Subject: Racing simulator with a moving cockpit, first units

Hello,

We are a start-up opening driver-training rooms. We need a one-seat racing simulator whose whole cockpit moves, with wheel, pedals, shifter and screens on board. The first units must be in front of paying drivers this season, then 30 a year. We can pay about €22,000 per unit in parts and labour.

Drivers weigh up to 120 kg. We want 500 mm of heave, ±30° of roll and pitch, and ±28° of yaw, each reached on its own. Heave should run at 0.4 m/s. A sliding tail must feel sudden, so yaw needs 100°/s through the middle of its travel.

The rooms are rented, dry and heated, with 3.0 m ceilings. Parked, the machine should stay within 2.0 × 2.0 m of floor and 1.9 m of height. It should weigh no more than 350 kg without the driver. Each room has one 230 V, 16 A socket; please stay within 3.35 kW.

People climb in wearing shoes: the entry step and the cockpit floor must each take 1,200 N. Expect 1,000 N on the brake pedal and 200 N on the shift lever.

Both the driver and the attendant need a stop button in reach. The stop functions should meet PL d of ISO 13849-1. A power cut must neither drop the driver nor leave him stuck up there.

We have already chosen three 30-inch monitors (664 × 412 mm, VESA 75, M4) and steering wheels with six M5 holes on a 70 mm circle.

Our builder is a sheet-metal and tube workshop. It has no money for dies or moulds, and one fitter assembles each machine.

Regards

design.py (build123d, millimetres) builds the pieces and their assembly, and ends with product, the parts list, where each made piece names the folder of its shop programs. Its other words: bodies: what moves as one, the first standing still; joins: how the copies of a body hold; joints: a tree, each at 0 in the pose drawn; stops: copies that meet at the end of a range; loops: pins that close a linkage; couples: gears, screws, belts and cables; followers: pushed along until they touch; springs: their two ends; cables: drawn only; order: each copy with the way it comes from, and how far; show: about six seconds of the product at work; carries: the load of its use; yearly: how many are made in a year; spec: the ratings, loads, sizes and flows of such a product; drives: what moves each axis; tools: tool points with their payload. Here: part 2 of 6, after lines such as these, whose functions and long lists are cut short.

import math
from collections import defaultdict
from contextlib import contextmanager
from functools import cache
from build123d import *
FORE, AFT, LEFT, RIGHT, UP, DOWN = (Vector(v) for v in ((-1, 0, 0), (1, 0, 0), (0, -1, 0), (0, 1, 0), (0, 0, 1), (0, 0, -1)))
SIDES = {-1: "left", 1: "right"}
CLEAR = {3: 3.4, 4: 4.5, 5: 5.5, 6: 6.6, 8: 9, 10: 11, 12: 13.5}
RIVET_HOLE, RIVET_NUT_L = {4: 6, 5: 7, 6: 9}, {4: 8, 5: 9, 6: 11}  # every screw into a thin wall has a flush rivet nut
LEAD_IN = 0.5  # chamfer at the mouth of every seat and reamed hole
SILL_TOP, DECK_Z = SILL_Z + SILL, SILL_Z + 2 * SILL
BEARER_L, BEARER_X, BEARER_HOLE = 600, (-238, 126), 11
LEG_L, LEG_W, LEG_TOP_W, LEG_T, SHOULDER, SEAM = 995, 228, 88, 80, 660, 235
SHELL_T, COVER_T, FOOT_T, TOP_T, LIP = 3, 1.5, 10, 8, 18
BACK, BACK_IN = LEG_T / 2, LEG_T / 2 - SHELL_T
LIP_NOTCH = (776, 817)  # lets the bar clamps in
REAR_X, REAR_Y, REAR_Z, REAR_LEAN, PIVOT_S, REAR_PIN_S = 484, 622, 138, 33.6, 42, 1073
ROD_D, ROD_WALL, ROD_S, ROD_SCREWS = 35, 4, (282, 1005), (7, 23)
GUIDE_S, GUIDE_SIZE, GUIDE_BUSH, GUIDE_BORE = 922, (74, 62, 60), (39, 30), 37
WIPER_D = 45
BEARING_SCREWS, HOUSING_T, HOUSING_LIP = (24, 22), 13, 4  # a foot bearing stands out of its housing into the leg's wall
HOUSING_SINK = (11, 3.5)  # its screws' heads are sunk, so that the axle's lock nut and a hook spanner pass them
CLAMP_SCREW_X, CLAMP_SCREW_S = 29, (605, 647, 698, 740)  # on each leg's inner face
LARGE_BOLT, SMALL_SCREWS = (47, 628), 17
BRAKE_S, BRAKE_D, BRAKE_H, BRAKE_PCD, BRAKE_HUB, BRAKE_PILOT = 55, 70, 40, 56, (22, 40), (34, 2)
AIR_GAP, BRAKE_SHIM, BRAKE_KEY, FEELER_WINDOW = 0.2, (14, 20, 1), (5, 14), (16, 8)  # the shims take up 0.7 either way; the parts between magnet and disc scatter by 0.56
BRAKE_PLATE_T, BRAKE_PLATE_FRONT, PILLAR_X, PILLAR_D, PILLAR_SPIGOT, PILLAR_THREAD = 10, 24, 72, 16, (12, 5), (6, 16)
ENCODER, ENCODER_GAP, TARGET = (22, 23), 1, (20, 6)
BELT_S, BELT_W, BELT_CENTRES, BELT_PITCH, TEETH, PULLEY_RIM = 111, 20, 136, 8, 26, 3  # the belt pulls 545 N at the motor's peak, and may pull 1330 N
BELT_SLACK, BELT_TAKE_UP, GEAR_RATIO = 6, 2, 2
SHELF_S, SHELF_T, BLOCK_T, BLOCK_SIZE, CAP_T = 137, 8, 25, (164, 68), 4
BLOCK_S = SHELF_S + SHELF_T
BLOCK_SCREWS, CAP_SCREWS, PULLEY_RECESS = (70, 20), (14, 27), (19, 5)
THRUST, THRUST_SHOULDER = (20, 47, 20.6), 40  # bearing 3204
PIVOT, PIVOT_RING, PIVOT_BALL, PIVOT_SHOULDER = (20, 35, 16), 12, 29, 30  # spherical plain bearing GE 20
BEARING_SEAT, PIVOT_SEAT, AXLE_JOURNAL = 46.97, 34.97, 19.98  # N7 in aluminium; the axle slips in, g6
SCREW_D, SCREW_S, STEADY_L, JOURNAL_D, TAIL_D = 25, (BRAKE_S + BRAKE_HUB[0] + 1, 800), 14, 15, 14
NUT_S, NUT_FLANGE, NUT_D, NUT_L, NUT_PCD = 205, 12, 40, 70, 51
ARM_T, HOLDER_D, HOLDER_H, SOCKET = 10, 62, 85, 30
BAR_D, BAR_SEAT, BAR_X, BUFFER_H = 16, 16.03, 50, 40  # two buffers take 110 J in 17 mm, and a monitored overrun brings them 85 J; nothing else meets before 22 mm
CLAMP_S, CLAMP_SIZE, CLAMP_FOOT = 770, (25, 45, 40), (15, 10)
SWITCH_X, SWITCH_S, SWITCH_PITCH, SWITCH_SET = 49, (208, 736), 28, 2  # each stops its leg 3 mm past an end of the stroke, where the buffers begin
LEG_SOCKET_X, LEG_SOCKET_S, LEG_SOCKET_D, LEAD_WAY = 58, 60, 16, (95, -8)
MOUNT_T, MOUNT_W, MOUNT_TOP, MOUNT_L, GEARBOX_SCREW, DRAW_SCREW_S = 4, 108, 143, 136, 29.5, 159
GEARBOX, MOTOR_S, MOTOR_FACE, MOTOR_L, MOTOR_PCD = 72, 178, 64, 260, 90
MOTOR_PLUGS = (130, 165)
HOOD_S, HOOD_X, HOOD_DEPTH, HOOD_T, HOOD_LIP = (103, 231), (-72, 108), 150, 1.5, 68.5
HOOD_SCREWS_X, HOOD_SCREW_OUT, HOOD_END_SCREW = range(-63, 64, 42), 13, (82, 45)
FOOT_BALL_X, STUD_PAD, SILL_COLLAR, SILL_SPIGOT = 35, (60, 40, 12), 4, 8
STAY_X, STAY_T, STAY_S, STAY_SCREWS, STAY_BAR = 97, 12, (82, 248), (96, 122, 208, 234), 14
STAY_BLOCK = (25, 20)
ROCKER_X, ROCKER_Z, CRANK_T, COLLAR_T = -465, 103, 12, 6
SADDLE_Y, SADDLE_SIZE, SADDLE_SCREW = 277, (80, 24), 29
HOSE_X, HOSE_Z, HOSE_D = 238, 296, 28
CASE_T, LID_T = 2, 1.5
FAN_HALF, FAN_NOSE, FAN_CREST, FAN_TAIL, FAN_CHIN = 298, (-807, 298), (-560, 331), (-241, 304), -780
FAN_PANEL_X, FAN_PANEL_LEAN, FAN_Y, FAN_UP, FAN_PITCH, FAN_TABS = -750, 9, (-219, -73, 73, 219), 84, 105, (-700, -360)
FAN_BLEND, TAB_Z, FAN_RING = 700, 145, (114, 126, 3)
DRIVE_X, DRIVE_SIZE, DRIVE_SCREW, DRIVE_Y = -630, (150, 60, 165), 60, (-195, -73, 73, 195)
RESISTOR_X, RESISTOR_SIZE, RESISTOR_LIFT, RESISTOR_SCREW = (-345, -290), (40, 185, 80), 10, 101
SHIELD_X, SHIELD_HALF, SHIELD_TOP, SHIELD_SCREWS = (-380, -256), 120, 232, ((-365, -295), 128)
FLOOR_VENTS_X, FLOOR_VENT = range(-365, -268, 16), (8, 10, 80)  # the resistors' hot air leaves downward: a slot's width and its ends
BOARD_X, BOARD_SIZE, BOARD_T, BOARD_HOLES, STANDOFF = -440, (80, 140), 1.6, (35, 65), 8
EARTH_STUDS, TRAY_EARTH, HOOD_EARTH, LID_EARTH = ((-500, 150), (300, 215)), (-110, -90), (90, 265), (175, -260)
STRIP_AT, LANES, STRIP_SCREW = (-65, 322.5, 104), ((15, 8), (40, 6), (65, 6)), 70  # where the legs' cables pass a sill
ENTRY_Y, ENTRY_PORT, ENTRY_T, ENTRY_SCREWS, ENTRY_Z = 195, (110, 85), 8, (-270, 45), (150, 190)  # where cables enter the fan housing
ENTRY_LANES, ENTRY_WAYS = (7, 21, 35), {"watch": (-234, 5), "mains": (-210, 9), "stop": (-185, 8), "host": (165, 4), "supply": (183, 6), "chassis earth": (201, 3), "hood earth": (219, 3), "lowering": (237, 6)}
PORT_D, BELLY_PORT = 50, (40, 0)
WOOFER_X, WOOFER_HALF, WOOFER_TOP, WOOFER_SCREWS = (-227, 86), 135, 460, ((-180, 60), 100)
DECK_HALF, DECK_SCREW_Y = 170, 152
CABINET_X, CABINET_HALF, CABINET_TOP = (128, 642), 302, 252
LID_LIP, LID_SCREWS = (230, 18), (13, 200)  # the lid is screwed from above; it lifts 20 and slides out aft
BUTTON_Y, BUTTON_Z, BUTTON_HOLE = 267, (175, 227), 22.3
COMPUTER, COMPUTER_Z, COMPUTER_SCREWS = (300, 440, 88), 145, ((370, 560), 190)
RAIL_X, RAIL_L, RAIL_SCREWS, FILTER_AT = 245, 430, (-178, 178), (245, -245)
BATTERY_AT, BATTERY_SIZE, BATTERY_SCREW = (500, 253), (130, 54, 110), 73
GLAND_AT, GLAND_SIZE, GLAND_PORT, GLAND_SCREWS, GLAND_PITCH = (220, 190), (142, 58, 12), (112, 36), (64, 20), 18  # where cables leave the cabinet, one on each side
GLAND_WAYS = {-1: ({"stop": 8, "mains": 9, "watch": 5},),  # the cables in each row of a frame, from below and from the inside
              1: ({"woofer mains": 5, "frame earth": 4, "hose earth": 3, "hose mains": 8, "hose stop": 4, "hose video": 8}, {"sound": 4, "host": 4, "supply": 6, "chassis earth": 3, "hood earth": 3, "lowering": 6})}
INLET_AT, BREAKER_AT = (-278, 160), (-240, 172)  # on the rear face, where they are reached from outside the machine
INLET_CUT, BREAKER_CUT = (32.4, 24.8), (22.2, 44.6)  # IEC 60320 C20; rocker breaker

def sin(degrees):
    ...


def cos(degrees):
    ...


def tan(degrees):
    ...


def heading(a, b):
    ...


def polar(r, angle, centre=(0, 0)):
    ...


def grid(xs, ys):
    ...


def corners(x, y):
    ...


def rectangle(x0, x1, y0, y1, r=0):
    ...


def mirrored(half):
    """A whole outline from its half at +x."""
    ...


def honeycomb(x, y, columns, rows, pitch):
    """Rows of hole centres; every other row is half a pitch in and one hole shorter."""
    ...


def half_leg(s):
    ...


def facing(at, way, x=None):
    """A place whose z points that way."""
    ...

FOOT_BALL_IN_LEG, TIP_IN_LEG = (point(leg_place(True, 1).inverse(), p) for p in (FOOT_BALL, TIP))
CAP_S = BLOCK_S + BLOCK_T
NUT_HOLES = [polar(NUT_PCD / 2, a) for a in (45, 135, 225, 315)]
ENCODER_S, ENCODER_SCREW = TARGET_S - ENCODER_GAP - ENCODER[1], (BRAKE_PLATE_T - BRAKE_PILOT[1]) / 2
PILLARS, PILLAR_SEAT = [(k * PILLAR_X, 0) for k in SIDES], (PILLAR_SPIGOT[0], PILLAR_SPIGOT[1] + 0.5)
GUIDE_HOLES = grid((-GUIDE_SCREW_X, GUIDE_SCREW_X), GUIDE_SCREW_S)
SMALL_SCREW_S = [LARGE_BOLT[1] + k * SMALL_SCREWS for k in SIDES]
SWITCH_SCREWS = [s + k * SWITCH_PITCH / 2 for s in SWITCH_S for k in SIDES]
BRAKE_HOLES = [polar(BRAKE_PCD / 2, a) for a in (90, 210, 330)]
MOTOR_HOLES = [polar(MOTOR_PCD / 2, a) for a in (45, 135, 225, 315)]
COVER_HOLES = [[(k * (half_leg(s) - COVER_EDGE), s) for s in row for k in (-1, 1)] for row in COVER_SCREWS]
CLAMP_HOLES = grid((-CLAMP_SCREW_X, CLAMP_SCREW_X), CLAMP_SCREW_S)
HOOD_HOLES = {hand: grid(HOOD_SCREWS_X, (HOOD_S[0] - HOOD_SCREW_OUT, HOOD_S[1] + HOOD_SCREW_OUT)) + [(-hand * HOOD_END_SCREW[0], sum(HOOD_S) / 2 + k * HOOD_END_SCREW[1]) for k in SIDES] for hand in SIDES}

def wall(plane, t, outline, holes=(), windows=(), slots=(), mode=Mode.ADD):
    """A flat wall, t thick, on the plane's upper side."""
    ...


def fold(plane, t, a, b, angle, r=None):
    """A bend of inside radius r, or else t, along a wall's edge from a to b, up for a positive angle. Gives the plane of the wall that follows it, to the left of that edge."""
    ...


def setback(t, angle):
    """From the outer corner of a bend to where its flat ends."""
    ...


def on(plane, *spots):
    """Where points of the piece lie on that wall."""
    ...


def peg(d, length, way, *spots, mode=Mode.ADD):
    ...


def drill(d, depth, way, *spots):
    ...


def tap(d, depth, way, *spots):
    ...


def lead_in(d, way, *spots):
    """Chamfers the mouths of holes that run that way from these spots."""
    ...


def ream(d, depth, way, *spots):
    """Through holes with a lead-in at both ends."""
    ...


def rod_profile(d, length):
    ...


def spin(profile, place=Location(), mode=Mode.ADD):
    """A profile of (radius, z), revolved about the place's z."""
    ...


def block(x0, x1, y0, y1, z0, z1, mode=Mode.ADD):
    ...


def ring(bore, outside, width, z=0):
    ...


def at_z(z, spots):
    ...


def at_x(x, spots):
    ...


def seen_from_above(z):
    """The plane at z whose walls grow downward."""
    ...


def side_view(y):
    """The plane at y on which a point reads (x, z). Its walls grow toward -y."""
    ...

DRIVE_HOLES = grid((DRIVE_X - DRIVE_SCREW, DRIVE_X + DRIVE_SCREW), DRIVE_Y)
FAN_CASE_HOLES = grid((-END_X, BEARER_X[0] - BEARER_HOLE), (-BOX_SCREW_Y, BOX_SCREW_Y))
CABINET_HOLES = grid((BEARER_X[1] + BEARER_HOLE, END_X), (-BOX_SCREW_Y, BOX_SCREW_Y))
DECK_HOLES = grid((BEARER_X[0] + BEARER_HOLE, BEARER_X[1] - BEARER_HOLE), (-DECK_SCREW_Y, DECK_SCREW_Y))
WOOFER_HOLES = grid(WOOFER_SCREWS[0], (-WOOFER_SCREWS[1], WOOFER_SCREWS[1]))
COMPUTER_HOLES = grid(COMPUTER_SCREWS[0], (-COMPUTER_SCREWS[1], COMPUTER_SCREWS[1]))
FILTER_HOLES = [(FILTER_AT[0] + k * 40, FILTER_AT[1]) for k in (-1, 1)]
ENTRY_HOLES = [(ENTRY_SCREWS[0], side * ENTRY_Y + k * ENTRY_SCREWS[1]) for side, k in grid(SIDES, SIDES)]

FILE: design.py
LID_HOLES = grid((CABINET_X[0] + LID_SCREWS[0], CABINET_X[1] - LID_SCREWS[0]), (-LID_SCREWS[1], LID_SCREWS[1]))
RESISTOR_HOLES, SHIELD_HOLES = grid(RESISTOR_X, (-RESISTOR_SCREW, RESISTOR_SCREW)), grid(SHIELD_SCREWS[0], (-SHIELD_SCREWS[1], SHIELD_SCREWS[1]))
BATTERY_HOLES = [(BATTERY_AT[0] + k * BATTERY_SCREW, BATTERY_AT[1]) for k in SIDES]
GLAND_HOLES = {side: [(side * GLAND_AT[0] + y, GLAND_AT[1] + z) for y, z in corners(*GLAND_SCREWS)] for side in SIDES}
BOARD_POSTS = [(BOARD_X + x, y) for x, y in corners(*BOARD_HOLES)]


def side_tabs(floor, half, xs):
    """Tabs, bent up from the floor's side edges, for the screws of a lid."""
    for x in xs:
        for k in (-1, 1):
            tab = fold(floor, CASE_T, (x - k * 20, k * half), (x + k * 20, k * half), 90)
            wall(tab, CASE_T, [(0, 0), (40, 0), (40, 28, 4), (0, 28, 4)], holes=[(RIVET_HOLE[4], on(tab, (x, 0, TAB_Z)))])


@cache
def make_fan_chassis():
    t, half = CASE_T, FAN_HALF - LID_T - 2 * CASE_T
    floor, notch = Plane.XY.offset(DECK_Z), (ROCKER_X - 46, ROCKER_X + 46, SADDLE_Y - 24)
    side = [(FAN_TAIL[0] - LID_T - 1, half), (notch[1], half), (notch[1], notch[2], 5), (notch[0], notch[2], 5), (notch[0], half), (FAN_PANEL_X, half)]
    with BuildPart() as part:
        wall(floor, t, [*side, *((p[0], -p[1], *p[2:]) for p in reversed(side))],
             holes=[(CLEAR[5], FAN_CASE_HOLES + DRIVE_HOLES), (RIVET_HOLE[4], RESISTOR_HOLES + SHIELD_HOLES + ENTRY_HOLES), (4.2, BOARD_POSTS), (CLEAR[6], EARTH_STUDS[:1])],
             slots=[(FLOOR_VENT[0], [(x, k * y) for y in FLOOR_VENT[1:]]) for x, k in grid(FLOOR_VENTS_X, SIDES)])
        side_tabs(floor, half, FAN_TABS)
        panel = fold(floor, t, (FAN_PANEL_X, -half), (FAN_PANEL_X, half), 90 - FAN_PANEL_LEAN)
        fans = [(half + y, FAN_UP) for y in FAN_Y]
        wall(panel, t, rectangle(0, 2 * half, 0, 170), holes=[(CLEAR[4], [(x + dx, y + dy) for x, y in fans for dx, dy in corners(FAN_PITCH / 2, FAN_PITCH / 2)])],
             slots=[(8, [polar(r, a + 22.5 + k * (22.5 - 330 / r), fan) for k in (-1, 0, 1)]) for fan in fans for r in (22, 32, 42, 52) for a in range(0, 360, 45)])
    return part.part


FAN_FALL = heading(FAN_CREST, FAN_TAIL)
FAN_TOP = Plane((FAN_CREST[0], 0, FAN_CREST[1]), x_dir=(cos(FAN_FALL), 0, sin(FAN_FALL)), z_dir=(sin(FAN_FALL), 0, -cos(FAN_FALL)))


@cache
def make_fan_hood():
    """Its crest is rolled. The two cable entries close the ports in its back."""
    t, fall, rise = LID_T, FAN_FALL, heading(FAN_NOSE, FAN_CREST)
    top, half, hem = FAN_TOP, FAN_HALF - 2 * t, DECK_Z + 1
    crease, rear = (FAN_BLEND + t) * tan((rise - fall) / 2), math.dist(FAN_CREST, FAN_TAIL) - setback(t, 90 + fall)
    long, centre = math.dist(FAN_NOSE, FAN_CREST) - crease, polar(FAN_BLEND + t, fall - 90, polar(crease, fall, FAN_CREST))
    with BuildPart() as part:
        wall(top, t, rectangle(crease, rear, -half, half))
        nose = fold(top, t, (crease, 0.5 - half), (crease, half - 0.5), rise - fall, FAN_BLEND)
        wall(nose, t, [(0, 0), (2 * half - 1, 0), (2 * half, 4), (2 * half, long), (-1, long), (-1, 4)])
        back = fold(top, t, (rear, half - 0.5), (rear, 0.5 - half), 90 + fall)
        low, middle = FAN_TAIL[1] - hem - 2 * t, half - 0.5
        outer, inner, lintel = ENTRY_Y + ENTRY_PORT[0] / 2, ENTRY_Y - ENTRY_PORT[0] / 2, low - ENTRY_PORT[1]
        ports = [(middle + x, y, *r) for x, y, *r in mirrored([(middle, 0), (middle, low), (outer, low), (outer, lintel, 10), (inner, lintel, 10), (inner, low)])]
        wall(back, t, ports, holes=[(CLEAR[6], on(back, (FAN_TAIL[0], *HOOD_EARTH)))], slots=[(10, [(middle + k * 160, y), (middle + k * 270, y)]) for k in (-1, 1) for y in (26, 46, 66)])
        for k in (-1, 1):
            cheek = fold(top, t, *[(crease + 0.5, k * half), (rear - 0.5, k * half)][::k], 90)
            root = [(0, 0), (rear - crease - 1, 0)][::k]
            crest = [polar(FAN_BLEND + t - 0.5, 90 + rise - (rise - fall) * f, centre) for f in (0, 0.3, 0.6, 0.9)]
            edge = [(FAN_TAIL[0], FAN_TAIL[1] - 2 * t - 3), (FAN_TAIL[0], hem), (FAN_CHIN, hem, 2), (FAN_NOSE[0], FAN_NOSE[1] - 0.5, 2), *crest]
            wall(cheek, t, [*root, *on(cheek, *((x, 0, *z) for x, *z in edge))], holes=[(CLEAR[4], on(cheek, *((x, 0, TAB_Z) for x in FAN_TABS)))])
    return part.part


def cable_entry(side):
    """A split frame with a rubber insert for each cable. Its halves and inserts are drawn as one"""
    face, floor, y, half = FAN_TAIL[0] - LID_T - 0.5, DECK_Z + CASE_T, side * ENTRY_Y, ENTRY_PORT[0] / 2 + 5
    ways = [(d + 0.4, [(y + k * aside, ENTRY_Z[0]) for k in SIDES]) for aside, (_, d) in zip(ENTRY_LANES, LANES)]
    ways += [(d + 0.4, [(at, ENTRY_Z[1])]) for at, d in ENTRY_WAYS.values() if at * side > 0]
    with BuildPart() as part:
        wall(Plane.YZ.offset(face - ENTRY_T), ENTRY_T, rectangle(y - half, y + half, floor, floor + ENTRY_PORT[1] + 4), holes=ways)
        wall(Plane.XY.offset(floor), 5, rectangle(ENTRY_SCREWS[0] - 9, face, y - half, y + half), holes=[(CLEAR[4], [p for p in ENTRY_HOLES if p[1] * side > 0])])
    return part.part


@cache
def make_cable_entry_left():
    return cable_entry(-1)


@cache
def make_cable_entry_right():
    return cable_entry(1)


@cache
def make_deck():
    with BuildPart() as part:
        wall(Plane.XY, CASE_T, rectangle(BEARER_X[0] + 1, BEARER_X[1] - 1, -DECK_HALF, DECK_HALF, 6), holes=[(CLEAR[5], DECK_HOLES), (CLEAR[6], WOOFER_HOLES)])
    return part.part


@cache
def make_cabinet():
    t, floor = CASE_T, Plane.XY.offset(DECK_Z)
    x0, x1, half, high = CABINET_X[0] + 2 * t, CABINET_X[1] - 2 * t, CABINET_HALF - LID_T - 2 * t, CABINET_TOP - LID_T - DECK_Z - 2 * t
    lip, knee = LID_LIP[0], high - 2 * t
    face = [(half + x, *y) for x, *y in mirrored([(half + 3.5, 0), (half + 3.5, high, 2), (lip + t, high), (lip + t, knee)])]
    with BuildPart() as part:
        wall(floor, t, rectangle(x0, x1, -half, half), holes=[(CLEAR[5], CABINET_HOLES + COMPUTER_HOLES + FILTER_HOLES), (RIVET_HOLE[4], [(RAIL_X, y) for y in RAIL_SCREWS] + BATTERY_HOLES), (CLEAR[6], EARTH_STUDS[1:])])
        rear = fold(floor, t, (x1, half), (x1, -half), 90)
        low, units = COMPUTER_Z - DECK_Z - 2 * t, zip(on(rear, *at_x(x1, (INLET_AT, BREAKER_AT))), (INLET_CUT, BREAKER_CUT))
        wall(rear, t, face, holes=[(BUTTON_HOLE, on(rear, (x1, BUTTON_Y, BUTTON_Z[0]), (x1, BUTTON_Y, BUTTON_Z[1]), (x1, -BUTTON_Y, BUTTON_Z[1])))],
             windows=[rectangle(half - COMPUTER[1] / 2 + 3, half + COMPUTER[1] / 2 - 3, low + 2, low + COMPUTER[2] - 2, 3), *(rectangle(x - w / 2, x + w / 2, y - h / 2, y + h / 2) for (x, y), (w, h) in units)])
        front = fold(floor, t, (x0, -half), (x0, half), 90)
        (wide, tall), ports = GLAND_PORT, on(front, *((x0, k * GLAND_AT[0], GLAND_AT[1]) for k in SIDES))
        wall(front, t, face, holes=[(RIVET_HOLE[4], on(front, *at_x(x0, GLAND_HOLES[-1] + GLAND_HOLES[1])))], windows=[rectangle(x - wide / 2, x + wide / 2, y - tall / 2, y + tall / 2, 3) for x, y in ports],
             slots=[(8, [(half + y, 30), (half + y, 100)]) for y in range(-120, 121, 20)])
        for end, screws in ((front, LID_HOLES[:2]), (rear, LID_HOLES[2:])):
            ledge = fold(end, t, (half - lip, knee), (half + lip, knee), 90)
            wall(ledge, t, rectangle(0, 2 * lip, 0, LID_LIP[1]), holes=[(RIVET_HOLE[4], on(ledge, *at_z(CABINET_TOP, screws)))])
    return part.part


@cache
def make_cabinet_lid():
    t, (x0, x1) = LID_T, CABINET_X
    top, half = seen_from_above(CABINET_TOP), CABINET_HALF - 2 * LID_T
    with BuildPart() as part:
        wall(top, t, rectangle(x0, x1, -half, half), holes=[(CLEAR[4], on(top, *at_z(CABINET_TOP, LID_HOLES))), (CLEAR[6], on(top, (*LID_EARTH, CABINET_TOP)))])
        for k in (-1, 1):
            cheek = fold(top, t, *[(x0, k * half), (x1, k * half)][::k], 90)
            wall(cheek, t, rectangle(0, x1 - x0, 0, CABINET_TOP - DECK_Z - 2 * t - 1))
    return part.part


def gland_ways(side):
    """Each cable's diameter, and the y and z at which it passes that frame."""
    rows = GLAND_WAYS[side]
    return {name: (d, side * (GLAND_AT[0] + (i - (len(row) - 1) / 2) * GLAND_PITCH), GLAND_AT[1] + (j - (len(rows) - 1) / 2) * GLAND_PITCH) for j, row in enumerate(rows) for i, (name, d) in enumerate(row.items())}


def cabinet_entry(side):
    """A split frame that shuts a port and grips each cable in a rubber insert of its own. Its halves and inserts are drawn as one"""
    (wide, tall, t), y, z = GLAND_SIZE, side * GLAND_AT[0], GLAND_AT[1]
    with BuildPart() as part:
        wall(Plane.YZ.offset(CABINET_X[0] - t), t, rectangle(y - wide / 2, y + wide / 2, z - tall / 2, z + tall / 2, 5),
             holes=[(CLEAR[4], GLAND_HOLES[side]), *((d + 0.4, [tuple(spot)]) for d, *spot in gland_ways(side).values())])
    return part.part


@cache
def make_cabinet_entry_left():
    return cabinet_entry(-1)


@cache
def make_cabinet_entry_right():
    return cabinet_entry(1)


@cache
def make_battery_module():
    (long, wide, high), toe = BATTERY_SIZE, BATTERY_SCREW + 7
    with BuildPart() as part:
        wall(Plane.XY, high, rectangle(-long / 2, long / 2, -wide / 2, wide / 2, 3))
        wall(Plane.XY, 2, rectangle(-toe, toe, -15, 15, 3), holes=[(CLEAR[4], [(k * BATTERY_SCREW, 0) for k in SIDES])])
    return part.part


@cache
def make_grommet():
    with BuildPart() as part:
        spin([(PORT_D / 2 + r, z) for r, z in ((-4, -2), (3, -2), (3, 0), (0, 0), (0, CASE_T), (3, CASE_T), (3, CASE_T + 2), (-4, CASE_T + 2))])
    return part.part


@cache
def make_fan():
    with BuildPart() as part:
        wall(Plane.XY, 38, rectangle(-60, 60, -60, 60, 6), holes=[(114, [(0, 0)]), (4.4, corners(FAN_PITCH / 2, FAN_PITCH / 2))])
        peg(44, 32, UP, (0, 0, 4))
        for a in range(0, 360, 90):
            with Locations(Rot(0, 0, a + 45) * Pos(40, 0, 35)):
                Box(42, 5, 2)
        with Locations(*(Rot(0, 0, a * 360 / 7) * Pos(36, 0, 18) * Rot(50, 0, 0) for a in range(7))):
            Box(34, 28, 1.6)
    return part.part


@cache
def make_servo_drive():
    x, y, z = DRIVE_SIZE
    with BuildPart() as part:
        block(-x / 2, x / 2, -y / 2, y / 2 - 16, 0, z)
        for low in range(0, z, 20):
            block(-x / 2, x / 2, y / 2 - 16, y / 2, low, low + 3)
        for high in DRIVE_PLUGS.values():
            block(x / 2, x / 2 + 12, -13, 13, high - 8, high + 8)
        drill(5, 10, UP, (-DRIVE_SCREW, 0, 0), (DRIVE_SCREW, 0, 0))
    return part.part


DRIVE_PLUGS = {"motor": 30, "encoder": 52, "leg": 73, "bus": 93, "stop": 113, "link": 133, "mains": 154}


@cache
def make_braking_resistor():
    """It stands on edge on two feet, with air under it. Its leads leave the left end, those of its thermal switch the right."""
    (thick, long, high), toe = RESISTOR_SIZE, RESISTOR_SCREW + 6.5
    with BuildPart() as part:
        wall(side_view(long / 2), long, rectangle(-thick / 2, thick / 2, RESISTOR_LIFT, RESISTOR_LIFT + high, 3))
        for k in SIDES:
            wall(Plane.YZ.offset(-15), 30, [(k * y, z) for y, z in ((toe, 0), (toe, 2), (long / 2, 2), (long / 2, RESISTOR_LIFT), (long / 2 - 2, RESISTOR_LIFT), (long / 2 - 2, 0))])
            drill(CLEAR[4], 2, UP, (0, k * RESISTOR_SCREW, 0))
    return part.part


@cache
def make_heat_shield():
    """Keeps the cables off the resistors, and leads the fans' air over them to the slots in the floor"""
    t, top, floor = LID_T, seen_from_above(SHIELD_TOP), DECK_Z + CASE_T
    x0, x1, half, high = SHIELD_X[0], SHIELD_X[1] - 2 * t, SHIELD_HALF - 2 * t, SHIELD_TOP - floor - 4 * t
    with BuildPart() as part:
        wall(top, t, rectangle(x0, x1, -half, half))
        back = fold(top, t, (x1, half - 0.5), (x1, 0.5 - half), 90)
        wall(back, t, rectangle(0, 2 * half - 1, 0, high + t))
        for k in SIDES:
            long = x1 - x0 - 0.5
            cheek = fold(top, t, *[(x0, k * half), (x0 + long, k * half)][::k], 90)
            wall(cheek, t, rectangle(0, long, 0, high))
            foot = fold(cheek, t, (0, high), (long, high), -90)
            wall(foot, t, rectangle(0, long, 0, 12.5), holes=[(CLEAR[4], on(foot, *((x, y, floor) for x, y in SHIELD_HOLES if y * k < 0)))])
    return part.part


@cache
def make_fan_ring():
    """The raised rim round a fan's grille."""
    with BuildPart() as part:
        ring(*FAN_RING)
    return part.part


@cache
def make_controller_board():
    with BuildPart() as part:
        wall(Plane.XY, BOARD_T, rectangle(-BOARD_SIZE[0] / 2, BOARD_SIZE[0] / 2, -BOARD_SIZE[1] / 2, BOARD_SIZE[1] / 2), holes=[(3.2, corners(*BOARD_HOLES))])
    return part.part


@cache
def make_subwoofer():
    (x0, x1), high = WOOFER_X, WOOFER_TOP - DECK_Z - CASE_T
    with BuildPart() as part:
        wall(side_view(WOOFER_HALF), 2 * WOOFER_HALF, [(x0, 0), (x1, 0), (x1, high - 130, 20), (x1 - 18, high - 16), (x1 - 36, high), (x0, high, 4)])
        drill(6, 14, UP, *at_z(0, WOOFER_HOLES))
    return part.part


@cache
def make_computer():
    """A short 19-inch 2U case on its feet."""
    x1, half, top = CABINET_X[1] - CASE_T, COMPUTER[1] / 2, COMPUTER_Z + COMPUTER[2]
    with BuildPart() as part:
        block(x1 - COMPUTER[0], x1, -half, half, COMPUTER_Z, top)
        peg(20, COMPUTER_Z - DECK_Z - CASE_T, UP, *at_z(DECK_Z + CASE_T, COMPUTER_HOLES))
        drill(5, 12, UP, *at_z(DECK_Z + CASE_T, COMPUTER_HOLES))
        block(x1 - 3, x1, -205, -70, COMPUTER_Z + 8, top - 8, Mode.SUBTRACT)
        for y in (-62, -12, 52, 84):
            block(x1 - 1, x1, y - 1, y + 1, COMPUTER_Z + 4, top - 4, Mode.SUBTRACT)
        drill(7, 4, FORE, *at_x(x1, honeycomb(94, COMPUTER_Z + 14, 12, 7, (10.5, 10))))
    return part.part


def push_button(cap):
    """A 22 mm panel button with its contact block; the panel's face lies at z = 0."""
    with BuildPart() as part:
        spin([(0, -46), (9, -46), (9, -16), (11, -16), (11, 0), *cap])
    return part.part


@cache
def make_start_button():
    return push_button([(14, 0), (14, 7), (11, 8), (0, 9)])


@cache
def make_key_switch():
    return push_button([(14, 0), (14, 6), (9, 9), (0, 9)])


@cache
def make_stop_button():
    return push_button([(11, 1), (13, 1), (13, 6), (11, 7), (11, 14), (16, 14), (16, 21, 3), (0, 24)])


@cache
def make_dash_stop_button():
    return push_button([(13, 0), (13, 5), (11, 6), (11, 13), (16, 13), (16, 20, 3), (0, 23)])


@cache
def make_stop_collar():
    with BuildPart() as part:
        ring(22.2, 54, 1)
    return part.part


def snap_in(cut, depth):
    """The body, bezel and barbs of a unit that snaps into this cut-out."""
    x, y = cut[0] / 2 - 0.2, cut[1] / 2 - 0.2
    block(-x, x, -y, y, -depth, 0)
    block(-x - 3, x + 3, -y - 3, y + 3, 0, 3)
    wall(side_view(6), 12, mirrored([(x, -12), (x + 0.7, -CASE_T)]))


@cache
def make_mains_inlet():
    with BuildPart() as part:
        snap_in(INLET_CUT, 26)
        block(-14.5, 14.5, -10.5, 10.5, -16, 3, Mode.SUBTRACT)
    return part.part


@cache
def make_circuit_breaker():
    with BuildPart() as part:
        snap_in(BREAKER_CUT, 34)
        wall(Plane.YZ.offset(-8), 16, [(-16, 3), (16, 3), (16, 9), (0, 5), (-16, 4)])
    return part.part


@cache
def make_mains_filter():
    with BuildPart() as part:
        block(-50, 50, -25, 25, 0, 45)
        drill(5, 10, UP, (-40, 0, 0), (40, 0, 0))
    return part.part


@cache
def make_mounting_rail():
    """Top-hat rail, 35 x 7.5 to EN 60715."""
    with BuildPart() as part:
        wall(side_view(RAIL_L / 2), RAIL_L, mirrored([(13.5, 0), (13.5, 6.5), (17.5, 6.5), (17.5, 7.5), (12.5, 7.5), (12.5, 1)]))
        drill(CLEAR[4], 1, UP, *((0, y, 0) for y in RAIL_SCREWS))
    return part.part


def rail_device(width, depth, height):
    with BuildPart() as part:
        wall(side_view(width / 2), width, mirrored([(17.5, 7.5), (17.5, 6.5), (16.9, 6.5), (17.7, 4.5), (depth / 2, 4.5), (depth / 2, height - 20), (22, height - 20), (22, height)]))
    return part.part


RAIL_DEVICES = {"Motion monitor": (-190, 45, 99, 112), "Contactor": (-95, 45, 77, 92), "Auxiliary breaker": (-45, 36, 85, 75), "Safety relay": (-5, 22.5, 99, 112), "Power supply": (50, 63, 125, 114),
                "Terminal block": (125, 62, 60, 52), "Lowering terminals": (171, 25, 60, 52)}
SECOND_CONTACTOR = -47


@cache
def make_contactor():
    return rail_device(*RAIL_DEVICES["Contactor"][1:])


@cache
def make_auxiliary_breaker():
    return rail_device(*RAIL_DEVICES["Auxiliary breaker"][1:])


@cache
def make_safety_relay():
    return rail_device(*RAIL_DEVICES["Safety relay"][1:])


@cache
def make_power_supply():
    return rail_device(*RAIL_DEVICES["Power supply"][1:])


@cache
def make_terminal_block():
    return rail_device(*RAIL_DEVICES["Terminal block"][1:])


@cache
def make_motion_monitor():
    return rail_device(*RAIL_DEVICES["Motion monitor"][1:])


@cache
def make_lowering_terminals():
    return rail_device(*RAIL_DEVICES["Lowering terminals"][1:])


@cache
def make_hose_fitting():
    with BuildPart() as part:
        spin([(12, -12), (16, -12), (16, 0), (20, 0), (20, 22), (HOSE_D / 2 + 0.2, 22), (HOSE_D / 2 + 0.2, 4), (12, 4)])
    return part.part

# The legs


def leg_shell(front):
    """Back, side walls and lips, folded from one blank. Its holes serve a left and a right leg."""
    t, bend = SHELL_T, 2 * SHELL_T
    back, depth = side_view(BACK), LEG_T - COVER_T - 2 * bend
    taper = heading((LEG_W / 2, SHOULDER), (LEG_TOP_W / 2, LEG_L))
    knee = (LEG_W / 2 - bend, SHOULDER - bend * tan((taper - 90) / 2))
    long = (LEG_L - TOP_T - 1.4 - knee[1]) / sin(taper)
    neck = polar(long, taper, knee)
    stay_holes, both_hands = grid((-STAY_X, STAY_X), STAY_SCREWS if front else ()), (-LARGE_BOLT[0], LARGE_BOLT[0])
    with BuildPart() as part:
        wall(back, t, mirrored([(knee[0], FOOT_T), knee, neck, (neck[0], LEG_L - TOP_T)]),
             holes=[(CLEAR[6], [(-LEG_SOCKET_X, LEG_SOCKET_S), *CLAMP_HOLES, *stay_holes]), (CLEAR[8], GUIDE_HOLES), (RIVET_HOLE[5], sorted({*HOOD_HOLES[-1], *HOOD_HOLES[1]})),
                    (CLEAR[12], grid(both_hands, LARGE_BOLT[1:])), (CLEAR[4], grid(both_hands, SMALL_SCREW_S)), (LEG_SOCKET_D + 0.3, [(LEG_SOCKET_X, LEG_SOCKET_S)])],
             windows=[rectangle(-39, 39, BELT_S - 5, BELT_S + BELT_W + 5, 5)], slots=[(CLEAR[5], [(SWITCH_X, s + k * SWITCH_SET) for k in SIDES]) for s in SWITCH_SCREWS])
        for k in (-1, 1):
            cover_holes = [(x, -BACK, s) for row in COVER_HOLES for x, s in row if x * k > 0]
            straight = knee[1] - 0.8 - FOOT_T
            side = fold(back, t, *[(k * knee[0], knee[1] - 0.8), (k * knee[0], FOOT_T)][::k], 90)
            wall(side, t, rectangle(0, straight, 0, depth), holes=[] if front else [(CLEAR[6], on(side, *((0, y, PIVOT_S + s) for y, s in corners(*BEARING_SCREWS)))), (PIVOT[1] + 0.15, on(side, (0, 0, PIVOT_S)))])
            ends = (3, straight) if k > 0 else (0, straight - 3)
            lip = fold(side, t, (ends[0], depth), (ends[1], depth), 90)
            key_holes = [(8, on(lip, (x, -BACK, s))) for x, s in stay_holes if x * k > 0]
            wall(lip, t, rectangle(0, straight - 3, 0, LIP), holes=[(RIVET_HOLE[5], on(lip, *(p for p in cover_holes if p[2] < SHOULDER))), *key_holes])
            start = polar(0.8, taper, knee)
            side = fold(back, t, *[(k * neck[0], neck[1]), (k * start[0], start[1])][::k], 90)
            wall(side, t, rectangle(0, long - 0.8, 0, depth))
            a, c, d, b = sorted(x for x, _ in on(side, *((k * half_leg(s), 0, s) for s in (SHOULDER + 4, *LIP_NOTCH, LEG_L - TOP_T - 1))))
            lip = fold(side, t, (a, depth), (b, depth), 90)
            wall(lip, t, [(0, 0), (b - a, 0), (b - a, LIP), (d - a, LIP), (d - a, 1), (c - a, 1), (c - a, LIP), (0, LIP)], holes=[(RIVET_HOLE[5], on(lip, *(p for p in cover_holes if p[2] > SHOULDER)))])
    return part.part


@cache
def make_front_leg_shell():
    return leg_shell(True)


@cache
def make_rear_leg_shell():
    return leg_shell(False)


@cache
def make_front_foot_plate():
    """Tapped for the rod end; turned over, it fits the other hand. It lies inside the shell, so that the leg ends 10 higher and clears the sill in full yaw"""
    half, lip = LEG_W / 2 - SHELL_T - 0.2, LEG_W / 2 - 2 * SHELL_T - LIP - 2
    with BuildPart() as part:
        wall(Plane.XY, FOOT_T, mirrored([(lip, COVER_T - BACK), (lip, 13 - BACK, 2), (half, 13 - BACK), (half, BACK_IN, 4)]), holes=[(16, [(FOOT_BALL_X, FOOT_BALL_IN_LEG.Y)]), (CLEAR[10], [(0, 0)])])
    return part.part


@cache
def make_rear_foot_plate():
    """The ball screw's end screw is driven through its hole"""
    with BuildPart() as part:
        wall(Plane.XY, FOOT_T, rectangle(-LEG_W / 2, LEG_W / 2, -BACK, BACK, 2 * SHELL_T), holes=[(CLEAR[10], [(0, 0)])])
    return part.part


@cache
def make_blanking_plug(d):
    """Closes a hole that the other hand uses"""
    r = CLEAR[d] / 2
    with BuildPart() as part:
        spin([(0, -SHELL_T - 3), (r - 0.5, -SHELL_T - 3), (r + 0.4, -SHELL_T), (r, -SHELL_T), (r, 0), (r + 1.5, 0), (r + 1, 1), (0, 1)])
    return part.part


@cache
def make_top_plate():
    half = half_leg(LEG_L - TOP_T)
    with BuildPart() as part:
        wall(Plane.XY, TOP_T, rectangle(-half, half, COVER_T - BACK, BACK, 2 * SHELL_T), holes=[(WIPER_D, [(0, 0)])])
    return part.part


@cache
def make_leg_shelf():
    """Takes the screw's thrust. Its notch passes a stay block; turned over, it fits the other hand"""
    half, front = LEG_W / 2 - SHELL_T - 0.2, COVER_T + SHELL_T - BACK + 0.2
    notch = half - STAY_BLOCK[0], BACK_IN - STAY_BLOCK[1]
    with BuildPart() as part:
        wall(Plane.XY, SHELF_T, [(18, 18, 17), (18, front), (half, front, 4), (half, notch[1]), (*notch, 2), (notch[0], BACK_IN), (-half, BACK_IN, 4), (-half, front, 4), (-18, front), (-18, 18, 17)],
             holes=[(6, corners(*BLOCK_SCREWS)), (PILLAR_D + 2, PILLARS), (14, [(k * LEAD_WAY[0], LEAD_WAY[1]) for k in SIDES])])
    return part.part


@cache
def make_nut_plate():
    """Backs a foot bearing and takes its screws"""
    with BuildPart() as part:
        wall(Plane.XY, SHELF_T, rectangle(-32, 32, -30, 30, 3), holes=[(6, corners(*BEARING_SCREWS)), (PIVOT_SHOULDER, [(0, 0)])])
    return part.part


@cache
def make_foot_housing():
    with BuildPart() as part:
        wall(Plane.XY, HOUSING_T, rectangle(-33, 33, -31, 31, 8), holes=[(PIVOT_SHOULDER, [(0, 0)]), (CLEAR[6], corners(*BEARING_SCREWS))])
        drill(PIVOT_SEAT, HOUSING_T, UP, (0, 0, HOUSING_LIP))
        lead_in(PIVOT_SEAT, DOWN, (0, 0, HOUSING_T))
        drill(*HOUSING_SINK, UP, *at_z(0, corners(*BEARING_SCREWS)))
    return part.part


@cache
def make_gearbox_mount():
    """A channel on the leg's back. A screw through its upturned tab draws the gearbox along the slots, and so tensions the belt"""
    t, top, half, end = MOUNT_T, seen_from_above(MOUNT_TOP).rotated((0, 0, 180)), MOUNT_W / 2 - 2 * MOUNT_T, BACK + MOUNT_L
    travel = (BELT_CENTRES - BELT_SLACK, BELT_CENTRES + BELT_TAKE_UP)
    with BuildPart() as part:
        wall(top, t, rectangle(-half, half, BACK, end), slots=[(32, [(0, y) for y in travel])] + [(CLEAR[6], [(x, y + dy) for y in travel]) for x, dy in corners(GEARBOX_SCREW, GEARBOX_SCREW)])
        for k in (-1, 1):
            flange = fold(top, t, *[(k * half, end), (k * half, BACK)][::k], 90)
            wall(flange, t, rectangle(0, MOUNT_L, 0, MOUNT_TOP - 2 * t - HOOD_S[0] - 4))
        tab = fold(top, t, (-15, end), (15, end), -90)
        wall(tab, t, [(0, 0), (30, 0), (30, 24, 6), (0, 24, 6)], holes=[(CLEAR[6], on(tab, (0, end, DRAW_SCREW_S)))])
    return part.part


HOOD_HALF = (HOOD_S[1] - HOOD_S[0]) / 2


def hood_lip(cheek, start, end, k):
    """The lip that is screwed to the leg, along this edge of the upper (1) or lower (-1) cheek."""
    lip = fold(cheek, HOOD_T, *on(cheek, *((x, 2 * HOOD_T, 0) for x in (start, end))), -90)
    wall(lip, HOOD_T, rectangle(0, abs(end - start), 0, 19), holes=[(CLEAR[5], on(lip, *((x, 0, k * (HOOD_HALF + HOOD_SCREW_OUT)) for x in HOOD_SCREWS_X)))])


@cache
def make_drive_hood():
    """The grey housing over gearbox and belt; turned over, it fits the other hand."""
    t, bend = HOOD_T, 2 * HOOD_T
    face, (x0, x1), half = side_view(HOOD_DEPTH), HOOD_X, HOOD_HALF - bend
    with BuildPart() as part:
        wall(face, t, rectangle(x0 + bend, x1, -HOOD_HALF, half))
        end = fold(face, t, (x0 + bend, -HOOD_HALF), (x0 + bend, half - 0.5), 90)
        long, deep = HOOD_HALF + half - 0.5, HOOD_DEPTH - 2 * bend
        wall(end, t, rectangle(0, long, 0, deep))
        lip = fold(end, t, (0, deep), (long, deep), -90)
        wall(lip, t, rectangle(0, long, 0, 15), holes=[(CLEAR[5], on(lip, *((-HOOD_END_SCREW[0], 0, k * HOOD_END_SCREW[1]) for k in SIDES)))])
        cheek = fold(face, t, (x0 + bend + 0.5, half), (x1, half), 90)
        wall(cheek, t, rectangle(0, x1 - x0 - bend - 0.5, 0, deep))
        hood_lip(cheek, -HOOD_LIP, HOOD_LIP, 1)
    return part.part


@cache
def make_hood_cheek():
    """Welded into the hood, which is too deep to fold from one blank."""
    t, cheek, (x0, x1) = HOOD_T, Plane.XY.offset(-HOOD_HALF), HOOD_X
    with BuildPart() as part:
        wall(cheek, t, [(x0 + t, 2 * t), (x1, 2 * t), (x1, HOOD_DEPTH - t), (x0 + t, HOOD_DEPTH - t, t)])
        hood_lip(cheek, HOOD_LIP, -HOOD_LIP, -1)
    return part.part


@cache
def make_lower_cover():
    with BuildPart() as part:
        wall(Plane.XY, COVER_T, rectangle(3 - LEG_W / 2, LEG_W / 2 - 3, FOOT_T + 0.5, SEAM - 0.5, 2), holes=[(CLEAR[5], COVER_HOLES[0])])
    return part.part


@cache
def make_upper_cover():
    with BuildPart() as part:
        wall(Plane.XY, COVER_T, mirrored([(half_leg(s) - 3, s, 2) for s in (SEAM + 0.5, SHOULDER, LEG_L - 1)]), holes=[(CLEAR[5], COVER_HOLES[1])])
    return part.part


@cache
def make_guide_housing():
    """Holds the rod's bush, which takes side load from any direction"""
    w, d, h = GUIDE_SIZE
    with BuildPart() as part:
        wall(Plane.XY, h, rectangle(-w / 2, w / 2, BACK_IN - d, BACK_IN, 2), holes=[(GUIDE_BORE, [(0, 0)])])
        drill(*GUIDE_BUSH, DOWN, (0, 0, h))
        lead_in(GUIDE_BUSH[0], DOWN, (0, 0, h))
        tap(8, 19, LEFT, *((x, BACK_IN, s - GUIDE_S) for x, s in GUIDE_HOLES))
    return part.part


@cache
def make_wiper():
    """Its bead snaps under the top plate; its lip is drawn free, 0.6 into the rod."""
    seat, lip = WIPER_D / 2, ROD_D / 2 - 0.6
    with BuildPart() as part:
        spin([(ROD_D / 2 + 2, -2), (seat - 0.5, -2), (seat + 0.8, 0), (seat, 0), (seat, TOP_T), (seat + 2, TOP_T), (seat + 2, TOP_T + 1.5), (lip, TOP_T + 3), (lip, TOP_T + 1.5), (ROD_D / 2 + 2, TOP_T - 3)])
    return part.part


@cache
def make_bearing_block():
    """Holds the screw's bearing, the guide bars and the brake's pillars"""
    with BuildPart() as part:
        wall(Plane.XY, BLOCK_T, rectangle(-BLOCK_SIZE[0] / 2, BLOCK_SIZE[0] / 2, -BLOCK_SIZE[1] / 2, BLOCK_SIZE[1] / 2, 6),
             holes=[(THRUST_SHOULDER, [(0, 0)]), (BAR_SEAT, [(-BAR_X, 0), (BAR_X, 0)]), (CLEAR[6], corners(*BLOCK_SCREWS))])
        drill(BEARING_SEAT, THRUST[2], DOWN, (0, 0, BLOCK_T))
        lead_in(BEARING_SEAT, DOWN, (0, 0, BLOCK_T))
        lead_in(BAR_SEAT, DOWN, (-BAR_X, 0, BLOCK_T), (BAR_X, 0, BLOCK_T))
        drill(PILLAR_SPIGOT[0], BLOCK_T, UP, *at_z(0, PILLARS))
        lead_in(PILLAR_SPIGOT[0], UP, *at_z(0, PILLARS))
        tap(5, 12, DOWN, *at_z(BLOCK_T, corners(*CAP_SCREWS)))
    return part.part


@cache
def make_bearing_cap():
    """Holds the bearing down when the leg pulls"""
    with BuildPart() as part:
        wall(Plane.XY, CAP_T, rectangle(-BLOCK_SIZE[0] / 2, BLOCK_SIZE[0] / 2, -BLOCK_SIZE[1] / 2, BLOCK_SIZE[1] / 2, 6),
             holes=[(THRUST_SHOULDER, [(0, 0)]), (BAR_D + 1, [(-BAR_X, 0), (BAR_X, 0)]), (CLEAR[6], corners(*BLOCK_SCREWS) + PILLARS), (CLEAR[5], corners(*CAP_SCREWS))])
    return part.part


def bearing_ring(size, outer):
    """Balls, cage and seals are left out"""
    bore, outside, width = size
    with BuildPart() as part:
        ring(*((bore + 8.8, outside) if outer else (bore, bore + 8.6)), width)
    return part.part


@cache
def make_thrust_bearing_inner():
    return bearing_ring(THRUST, False)


@cache
def make_thrust_bearing_outer():
    return bearing_ring(THRUST, True)


@cache
def make_foot_bearing_inner():
    bore, _, width = PIVOT
    with BuildPart() as part:
        Sphere(PIVOT_BALL / 2)
        Box(PIVOT[1], PIVOT[1], width, mode=Mode.INTERSECT)
        drill(bore, width, UP, (0, 0, -width / 2))
    return part.part


@cache
def make_foot_bearing_outer():
    with BuildPart() as part:
        Cylinder(PIVOT[1] / 2, PIVOT_RING)
        Sphere(PIVOT_BALL / 2 + 0.02, mode=Mode.SUBTRACT)
    return part.part


PULLEY_S = BELT_S - PULLEY_RIM
KEY_S, KEY_L, BRAKE_KEY_S, STEADY_GROOVE = PULLEY_S + 4, 25, SCREW_S[0] + 1, SCREW_S[1] + STEADY_L + 0.3


@cache
def make_ball_screw():
    """Bought with its ends machined: brake tail with keyway and M5 end thread, M20 x 1 thread, journal, and a spigot with a DIN 471 groove for the steady. Its ball track is left out"""
    low, high = SCREW_S
    with BuildPart() as part:
        spin([(0, low), (TAIL_D / 2, low), (TAIL_D / 2, PULLEY_S - 12), (THRUST[0] / 2, PULLEY_S - 12), (THRUST[0] / 2, CAP_S), (SCREW_D / 2, CAP_S), (SCREW_D / 2, high),
              (JOURNAL_D / 2, high), (JOURNAL_D / 2, STEADY_GROOVE + 3), (0, STEADY_GROOVE + 3)])
        spin(rectangle(7.15, JOURNAL_D, STEADY_GROOVE, STEADY_GROOVE + 1.1), mode=Mode.SUBTRACT)
        block(TAIL_D / 2 - 3, TAIL_D, -BRAKE_KEY[0] / 2, BRAKE_KEY[0] / 2, BRAKE_KEY_S, BRAKE_KEY_S + BRAKE_KEY[1], Mode.SUBTRACT)
        drill(5, 13, UP, (0, 0, low))
        block(THRUST[0] / 2 - 3.5, THRUST[0], -3, 3, KEY_S, KEY_S + KEY_L, Mode.SUBTRACT)
    return part.part


@cache
def make_ball_nut():
    with BuildPart() as part:
        spin([(SCREW_D / 2 + 0.05, 0), (31, 0), (31, NUT_FLANGE), (NUT_D / 2, NUT_FLANGE), (NUT_D / 2, NUT_L), (SCREW_D / 2 + 0.05, NUT_L)])
        for k in (-1, 1):
            block(-40, 40, k * 24, k * 40, 0, NUT_FLANGE, Mode.SUBTRACT)
        drill(CLEAR[6], NUT_FLANGE, UP, *at_z(0, NUT_HOLES))
    return part.part


@cache
def make_pulley_key():
    with BuildPart() as part:
        block(THRUST[0] / 2 - 3.5, THRUST[0] / 2 + 2.5, -3, 3, 0, KEY_L)
    return part.part


@cache
def make_shaft_nut():
    with BuildPart() as part:
        ring(THRUST[0], 32, 6)
        with PolarLocations(16, 4):
            Box(4, 4, 12, mode=Mode.SUBTRACT)
    return part.part


PULLEY_R = TEETH * BELT_PITCH / math.tau - 0.69


def pulley(bore, key, hub=0, recess=None):
    """8M curvilinear teeth, a keyway and a lower rim. Only the pulley with a hub has an upper rim, so that the other can be pushed up into the belt."""
    top, rim = BELT_W + 2 * PULLEY_RIM, PULLEY_RIM - 1
    with BuildPart() as part:
        with BuildSketch():
            Circle(PULLEY_R)
            with PolarLocations(PULLEY_R - 0.8, TEETH):
                Circle(2.6, mode=Mode.SUBTRACT)
        extrude(amount=top)
        peg(2 * PULLEY_R + 6, rim, UP, (0, 0, 0))
        if hub:
            peg(2 * PULLEY_R + 6, rim, UP, (0, 0, top - rim))
            peg(bore + 8, hub, UP, (0, 0, top))
        drill(bore, top + hub, UP, (0, 0, 0))
        block(0, bore / 2 + key / 2 - 0.3, -key / 2, key / 2, 0, top + hub, Mode.SUBTRACT)
        if recess:
            drill(*recess, UP, (0, 0, 0))
    return part.part


@cache
def make_screw_pulley():
    return pulley(THRUST[0], 6, CAP_S - THRUST[2] - PULLEY_S - BELT_W - 2 * PULLEY_RIM)


@cache
def make_gearbox_pulley():
    return pulley(TAIL_D, 5, recess=PULLEY_RECESS)


@cache
def make_pulley_washer():
    return make_washer(CLEAR[5], PULLEY_RECESS[0] - 1, 2)


@cache
def make_belt():
    """Its teeth are left out"""
    with BuildPart() as part:
        with BuildSketch():
            with Locations((0, BELT_CENTRES / 2)):
                SlotCenterToCenter(BELT_CENTRES, 2 * (PULLEY_R + 2.2), rotation=90)
                SlotCenterToCenter(BELT_CENTRES, 2 * PULLEY_R, rotation=90, mode=Mode.SUBTRACT)
        extrude(amount=BELT_W)
    return part.part


@cache
def make_brake():
    """A feeler gauge reaches its air gap through the window, which faces the lower cover."""
    face, back, (wide, high) = BRAKE_HUB[0] - AIR_GAP, BRAKE_HUB[0] + 6, FEELER_WINDOW
    with BuildPart() as part:
        pilot, deep = BRAKE_PILOT[0] / 2 - 0.01, BRAKE_PILOT[1] - 0.2
        spin([(13, -deep), (pilot, -deep), (pilot, 0), (BRAKE_D / 2, 0), (BRAKE_D / 2, BRAKE_H), (13, BRAKE_H), (13, back), (30, back), (30, face), (13, face)])
        block(-wide / 2, wide / 2, -BRAKE_D, -28, back - high, back, Mode.SUBTRACT)
        drill(5, 12, UP, *at_z(0, BRAKE_HOLES))
    return part.part


@cache
def make_brake_disc():
    """The end screw clamps its hub and the shims against the screw's shoulder. The shims are chosen to give the air gap, and added to as the faces wear."""
    low, high = BRAKE_HUB
    with BuildPart() as part:
        spin([(TAIL_D / 2, low), (29, low), (29, low + 4), (12.5, low + 4), (12.5, high - 1), (9.8, high - 1), (9.8, high), (TAIL_D / 2, high)])
        block(0, TAIL_D / 2 + 2.2, -BRAKE_KEY[0] / 2, BRAKE_KEY[0] / 2, low, high, Mode.SUBTRACT)
    return part.part


@cache
def make_brake_key():
    side, length = BRAKE_KEY
    with BuildPart() as part:
        block(TAIL_D / 2 - 3, TAIL_D / 2 - 3 + side, -side / 2, side / 2, 0, length)
    return part.part


@cache
def make_brake_plate():
    """Centres brake and encoder on the screw. It hangs from the bearing block on two pillars, and drops off with them so that the belt can pass"""
    t, end = BRAKE_PLATE_T, PILLAR_X + 11
    with BuildPart() as part:
        wall(Plane.XY, t, mirrored([(32, -BRAKE_PLATE_FRONT, 10), (end, -10, 6), (end, 10, 6), (14, 36, 10)]), holes=[(CLEAR[5], BRAKE_HOLES), (ENCODER[0], [(0, 0)]), (CLEAR[6], PILLARS)])
        drill(*PILLAR_SEAT, DOWN, *at_z(t, PILLARS))
        drill(*BRAKE_PILOT, DOWN, (0, 0, t))
        lead_in(BRAKE_PILOT[0], DOWN, (0, 0, t))
        lead_in(PILLAR_SPIGOT[0], DOWN, *at_z(t, PILLARS))
        lead_in(ENCODER[0], UP, (0, 0, 0))
        drill(5, BRAKE_PLATE_FRONT, LEFT, (0, 0, ENCODER_SCREW))
    return part.part


PILLAR_L, SPIGOT_R = BLOCK_S - BRAKE_S, PILLAR_SPIGOT[0] / 2 - 0.01
PILLAR_END = [(PILLAR_D / 2, 0), (SPIGOT_R, 0), (SPIGOT_R, PILLAR_SPIGOT[1] - LEAD_IN), (SPIGOT_R - LEAD_IN, PILLAR_SPIGOT[1]), (0, PILLAR_SPIGOT[1])]
BRAKE_PILLAR = [*((r, -z) for r, z in reversed(PILLAR_END)), *((r, PILLAR_L + z) for r, z in PILLAR_END)]


@cache
def make_brake_pillar():
    """Its spigots sit in a reamed hole of the bearing block and a bored seat of the brake plate"""
    with BuildPart() as part:
        spin(BRAKE_PILLAR)
        tap(*PILLAR_THREAD, UP, (0, 0, BRAKE_PILLAR[0][1]))
        tap(*PILLAR_THREAD, DOWN, (0, 0, BRAKE_PILLAR[-1][1]))
    return part.part


@cache
def make_encoder_target():
    with BuildPart() as part:
        ring(CLEAR[5], *TARGET)
        drill(10.5, 3, UP, (0, 0, 0))
    return part.part


@cache
def make_screw_encoder():
    """Reads the screw's end, after the belt: its drive trips when screw and motor part by a quarter turn."""
    with BuildPart() as part:
        spin(rod_profile(ENCODER[0] - 0.04, ENCODER[1]))
    return part.part


@cache
def make_carriage_arm():
    """Runs on the guide bars, keeps the nut from turning and works the limit switches"""
    with BuildPart() as part:
        wall(Plane.XY, ARM_T, mirrored([(12, -31, 15), (26, -21, 10), (BAR_X + 15, -21, 8), (BAR_X + 15, 21, 8), (26, 21, 10), (12, 31, 15)]),
             holes=[(NUT_D + 0.3, [(0, 0)]), (CLEAR[6], NUT_HOLES)])
        ream(BAR_D + 2, ARM_T, UP, (-BAR_X, 0, 0), (BAR_X, 0, 0))
    return part.part


NUT_SEAT, ROD_SEAT, HOLDER_BORE = NUT_D / 2 + 0.03, ROD_D / 2 + 0.03, 28
ROD_FLOOR, NUT_FLOOR = HOLDER_H - SOCKET, NUT_L - NUT_FLANGE - ARM_T + 1
HOLDER_OUTSIDE = [(HOLDER_D / 2 - 0.5, 0), (HOLDER_D / 2, 0.5), (HOLDER_D / 2, HOLDER_H - 1), (HOLDER_D / 2 - 1, HOLDER_H)]
ROD_SOCKET = [(ROD_SEAT + 1, HOLDER_H), (ROD_SEAT, HOLDER_H - 1), (ROD_SEAT, ROD_FLOOR), (HOLDER_BORE / 2, ROD_FLOOR), (HOLDER_BORE / 2, NUT_FLOOR)]
NUT_SOCKET = [(NUT_SEAT + 0.5, 0), (NUT_SEAT, 0.5), (NUT_SEAT, NUT_FLOOR)]


@cache
def make_nut_holder():
    """Joins nut and rod. The rod is bonded in, and two screws reach into its wall"""
    with BuildPart() as part:
        spin([*HOLDER_OUTSIDE, *ROD_SOCKET, *reversed(NUT_SOCKET)])
        tap(6, 16, UP, *at_z(0, NUT_HOLES))
        drill(8, HOLDER_D / 2, LEFT, *((0, 0, ROD_FLOOR + s) for s in ROD_SCREWS))
    return part.part


STEADY_R, STEADY_BORE = ROD_D / 2 - ROD_WALL - 0.3, JOURNAL_D + 0.1
SCREW_STEADY = [(STEADY_R - 1, 0), (STEADY_R, 1), (STEADY_R, STEADY_L - 1), (STEADY_R - 1, STEADY_L)]


@cache
def make_screw_steady():
    """Runs in the rod's bore"""
    with BuildPart() as part:
        spin([(STEADY_BORE / 2, 0), *SCREW_STEADY, (STEADY_BORE / 2, STEADY_L)])
    return part.part


GUIDE_BAR = rod_profile(BAR_D, CLAMP_S + CLAMP_SIZE[2] - BLOCK_S)


@cache
def make_guide_bar():
    with BuildPart() as part:
        spin(GUIDE_BAR)
    return part.part


CLAMP_BACK = BACK_IN - CLAMP_FOOT[1]
CLAMP_FRONT = CLAMP_BACK - CLAMP_SIZE[1]


@cache
def make_bar_clamp():
    """Holds a guide bar's upper end, and backs its buffer"""
    w, _, h = CLAMP_SIZE
    with BuildPart() as part:
        wall(Plane.XY, h, rectangle(-w / 2, w / 2, CLAMP_FRONT, CLAMP_BACK))
        ream(BAR_SEAT, h, UP, (0, 0, 0))
        drill(6, -CLAMP_FRONT, RIGHT, (0, CLAMP_FRONT, h / 2))
    return part.part


@cache
def make_clamp_foot():
    """Welded to a bar clamp and screwed to the leg's back; turned over, it serves the other bar"""
    inner, outer = (CLAMP_SCREW_X + k * CLAMP_FOOT[0] / 2 for k in SIDES)
    low, knee, top, edge = CLAMP_SCREW_S[0] - 10, CLAMP_S - 4, CLAMP_S + CLAMP_SIZE[2], BAR_X + CLAMP_SIZE[0] / 2
    with BuildPart() as part:
        wall(Plane.XY, CLAMP_FOOT[1], [(inner, low, 4), (outer, low, 4), (outer, knee, 2), (edge, knee), (edge, top), (inner, top, 8)], holes=[(6, [(CLAMP_SCREW_X, s) for s in CLAMP_SCREW_S])])
    return part.part


@cache
def make_buffer():
    with BuildPart() as part:
        ring(BAR_D - 0.2, 30, BUFFER_H)
    return part.part


@cache
def make_limit_switch():
    with BuildPart() as part:
        wall(Plane.XY, 12, rectangle(-12, 12, -20, 20, 2))
        drill(5, 10, UP, *((0, k * SWITCH_PITCH / 2, 0) for k in (-1, 1)))
    return part.part


@cache
def make_shift_switch():
    """It senses from its end."""
    with BuildPart() as part:
        wall(Plane.XY, 12, rectangle(-9, 9, -20, 20, 2))
        drill(5, 10, UP, *((0, k * SWITCH_PITCH / 2, 0) for k in SIDES))
    return part.part


@cache
def make_leg_socket():
    with BuildPart() as part:
        spin([(0, -14), (LEG_SOCKET_D / 2, -14), (LEG_SOCKET_D / 2, 0), (10, 0), (10, 4), (7.5, 4), (7.5, 18), (0, 18)])
    return part.part


BEVEL_R = (13, 13 * GEAR_RATIO)
DRAW_HOLES = [(0, k * GEARBOX / 2, DRAW_SCREW_S - MOTOR_S) for k in SIDES]


def bevel_wheel(r, reach, shaft):
    """The pitch cone of a bevel wheel of radius r, about z, with the shaft that runs from it to -z."""
    mate = sum(BEVEL_R) - r
    return [(0, -0.6 * mate), (0.6 * r - 0.4, -0.6 * mate), (r - 0.4, -mate), (r - 0.4, -mate - 3), (shaft, -mate - 3), (shaft, -reach), (0, -reach)]


@cache
def make_gearbox():
    """Its input lies along x, its output points down; the axes cross at the origin."""
    half, low = GEARBOX / 2, MOUNT_TOP - MOTOR_S
    with BuildPart() as part:
        wall(Plane.XY.offset(low), -2 * low, rectangle(-half, half, -half, half, 5))
        peg(64, MOTOR_FACE - half, AFT, (half - 1, 0, 0))
        wall(Plane.YZ.offset(MOTOR_FACE - 8), 8, rectangle(-40, 40, -40, 40, 6), holes=[(6, MOTOR_HOLES)])
        drill(70, 3, FORE, (MOTOR_FACE, 0, 0))
        block(-30, 30, -28, 28, -30, 30, Mode.SUBTRACT)
        drill(32.1, MOTOR_FACE, AFT, (0, 0, 0))
        drill(44, 16, FORE, (MOTOR_FACE, 0, 0))
        drill(20.1, half, DOWN, (0, 0, 0))
        drill(6, 12, UP, *at_z(low, corners(GEARBOX_SCREW, GEARBOX_SCREW)))
        drill(6, GEARBOX, RIGHT, DRAW_HOLES[0])
    return part.part


@cache
def make_gearbox_input():
    with BuildPart() as part:
        spin(bevel_wheel(BEVEL_R[0], MOTOR_FACE - 6, 16), facing((0, 0, 0), FORE))
        peg(42, 9.9, FORE, (MOTOR_FACE - 6, 0, 0))
        drill(19, 34, FORE, (MOTOR_FACE - 6, 0, 0))
        block(MOTOR_FACE - 36.5, MOTOR_FACE, -3, 3, 0, 12.3, Mode.SUBTRACT)
    return part.part


OUTPUT_END = PULLEY_S + PULLEY_RECESS[1] + 0.3 - MOTOR_S


@cache
def make_gearbox_output():
    seat = MOTOR_S - BELT_S - BELT_W - PULLEY_RIM
    with BuildPart() as part:
        spin(bevel_wheel(BEVEL_R[1], seat, 10))
        peg(TAIL_D, -seat - OUTPUT_END, DOWN, (0, 0, -seat))
        block(0, TAIL_D / 2 + 2, -2.5, 2.5, OUTPUT_END + 1, -seat - 1)
        drill(5, 13, UP, (0, 0, OUTPUT_END))
    return part.part


@cache
def make_motor():
    """80 mm flange, 70 mm spigot, 90 mm bolt circle; its shaft points to -z, its plugs to +y."""
    fins = MOTOR_L - 70
    with BuildPart() as part:
        wall(Plane.XY, 10, rectangle(-40, 40, -40, 40, 6), holes=[(CLEAR[6], MOTOR_HOLES)])
        peg(70, 2.5, DOWN, (0, 0, 0))
        with BuildSketch(Plane.XY.offset(10)):
            Circle(37)
            with Locations(*(Rot(0, 0, a) * Pos(43, 0) for a in range(0, 360, 10) if not 35 < a % 90 < 55)):
                Rectangle(14, 2.5)
        extrude(amount=fins)
        wall(Plane.XY.offset(10 + fins), MOTOR_L - 10 - fins, [polar(r, a + turn) for a in range(0, 360, 90) for r, turn in ((48, -15), (48, 15), (39.8, 38), (39.8, 52))])
        block(-13, 13, 36, 54, MOTOR_PLUGS[0] - 16, MOTOR_PLUGS[1] + 16)
        peg(20, 12, RIGHT, *((0, 54, z) for z in MOTOR_PLUGS))
        drill(19.1, fins + 12, UP, (0, 0, -2.5))
        drill(45, fins - 36, UP, (0, 0, 22))
    return part.part
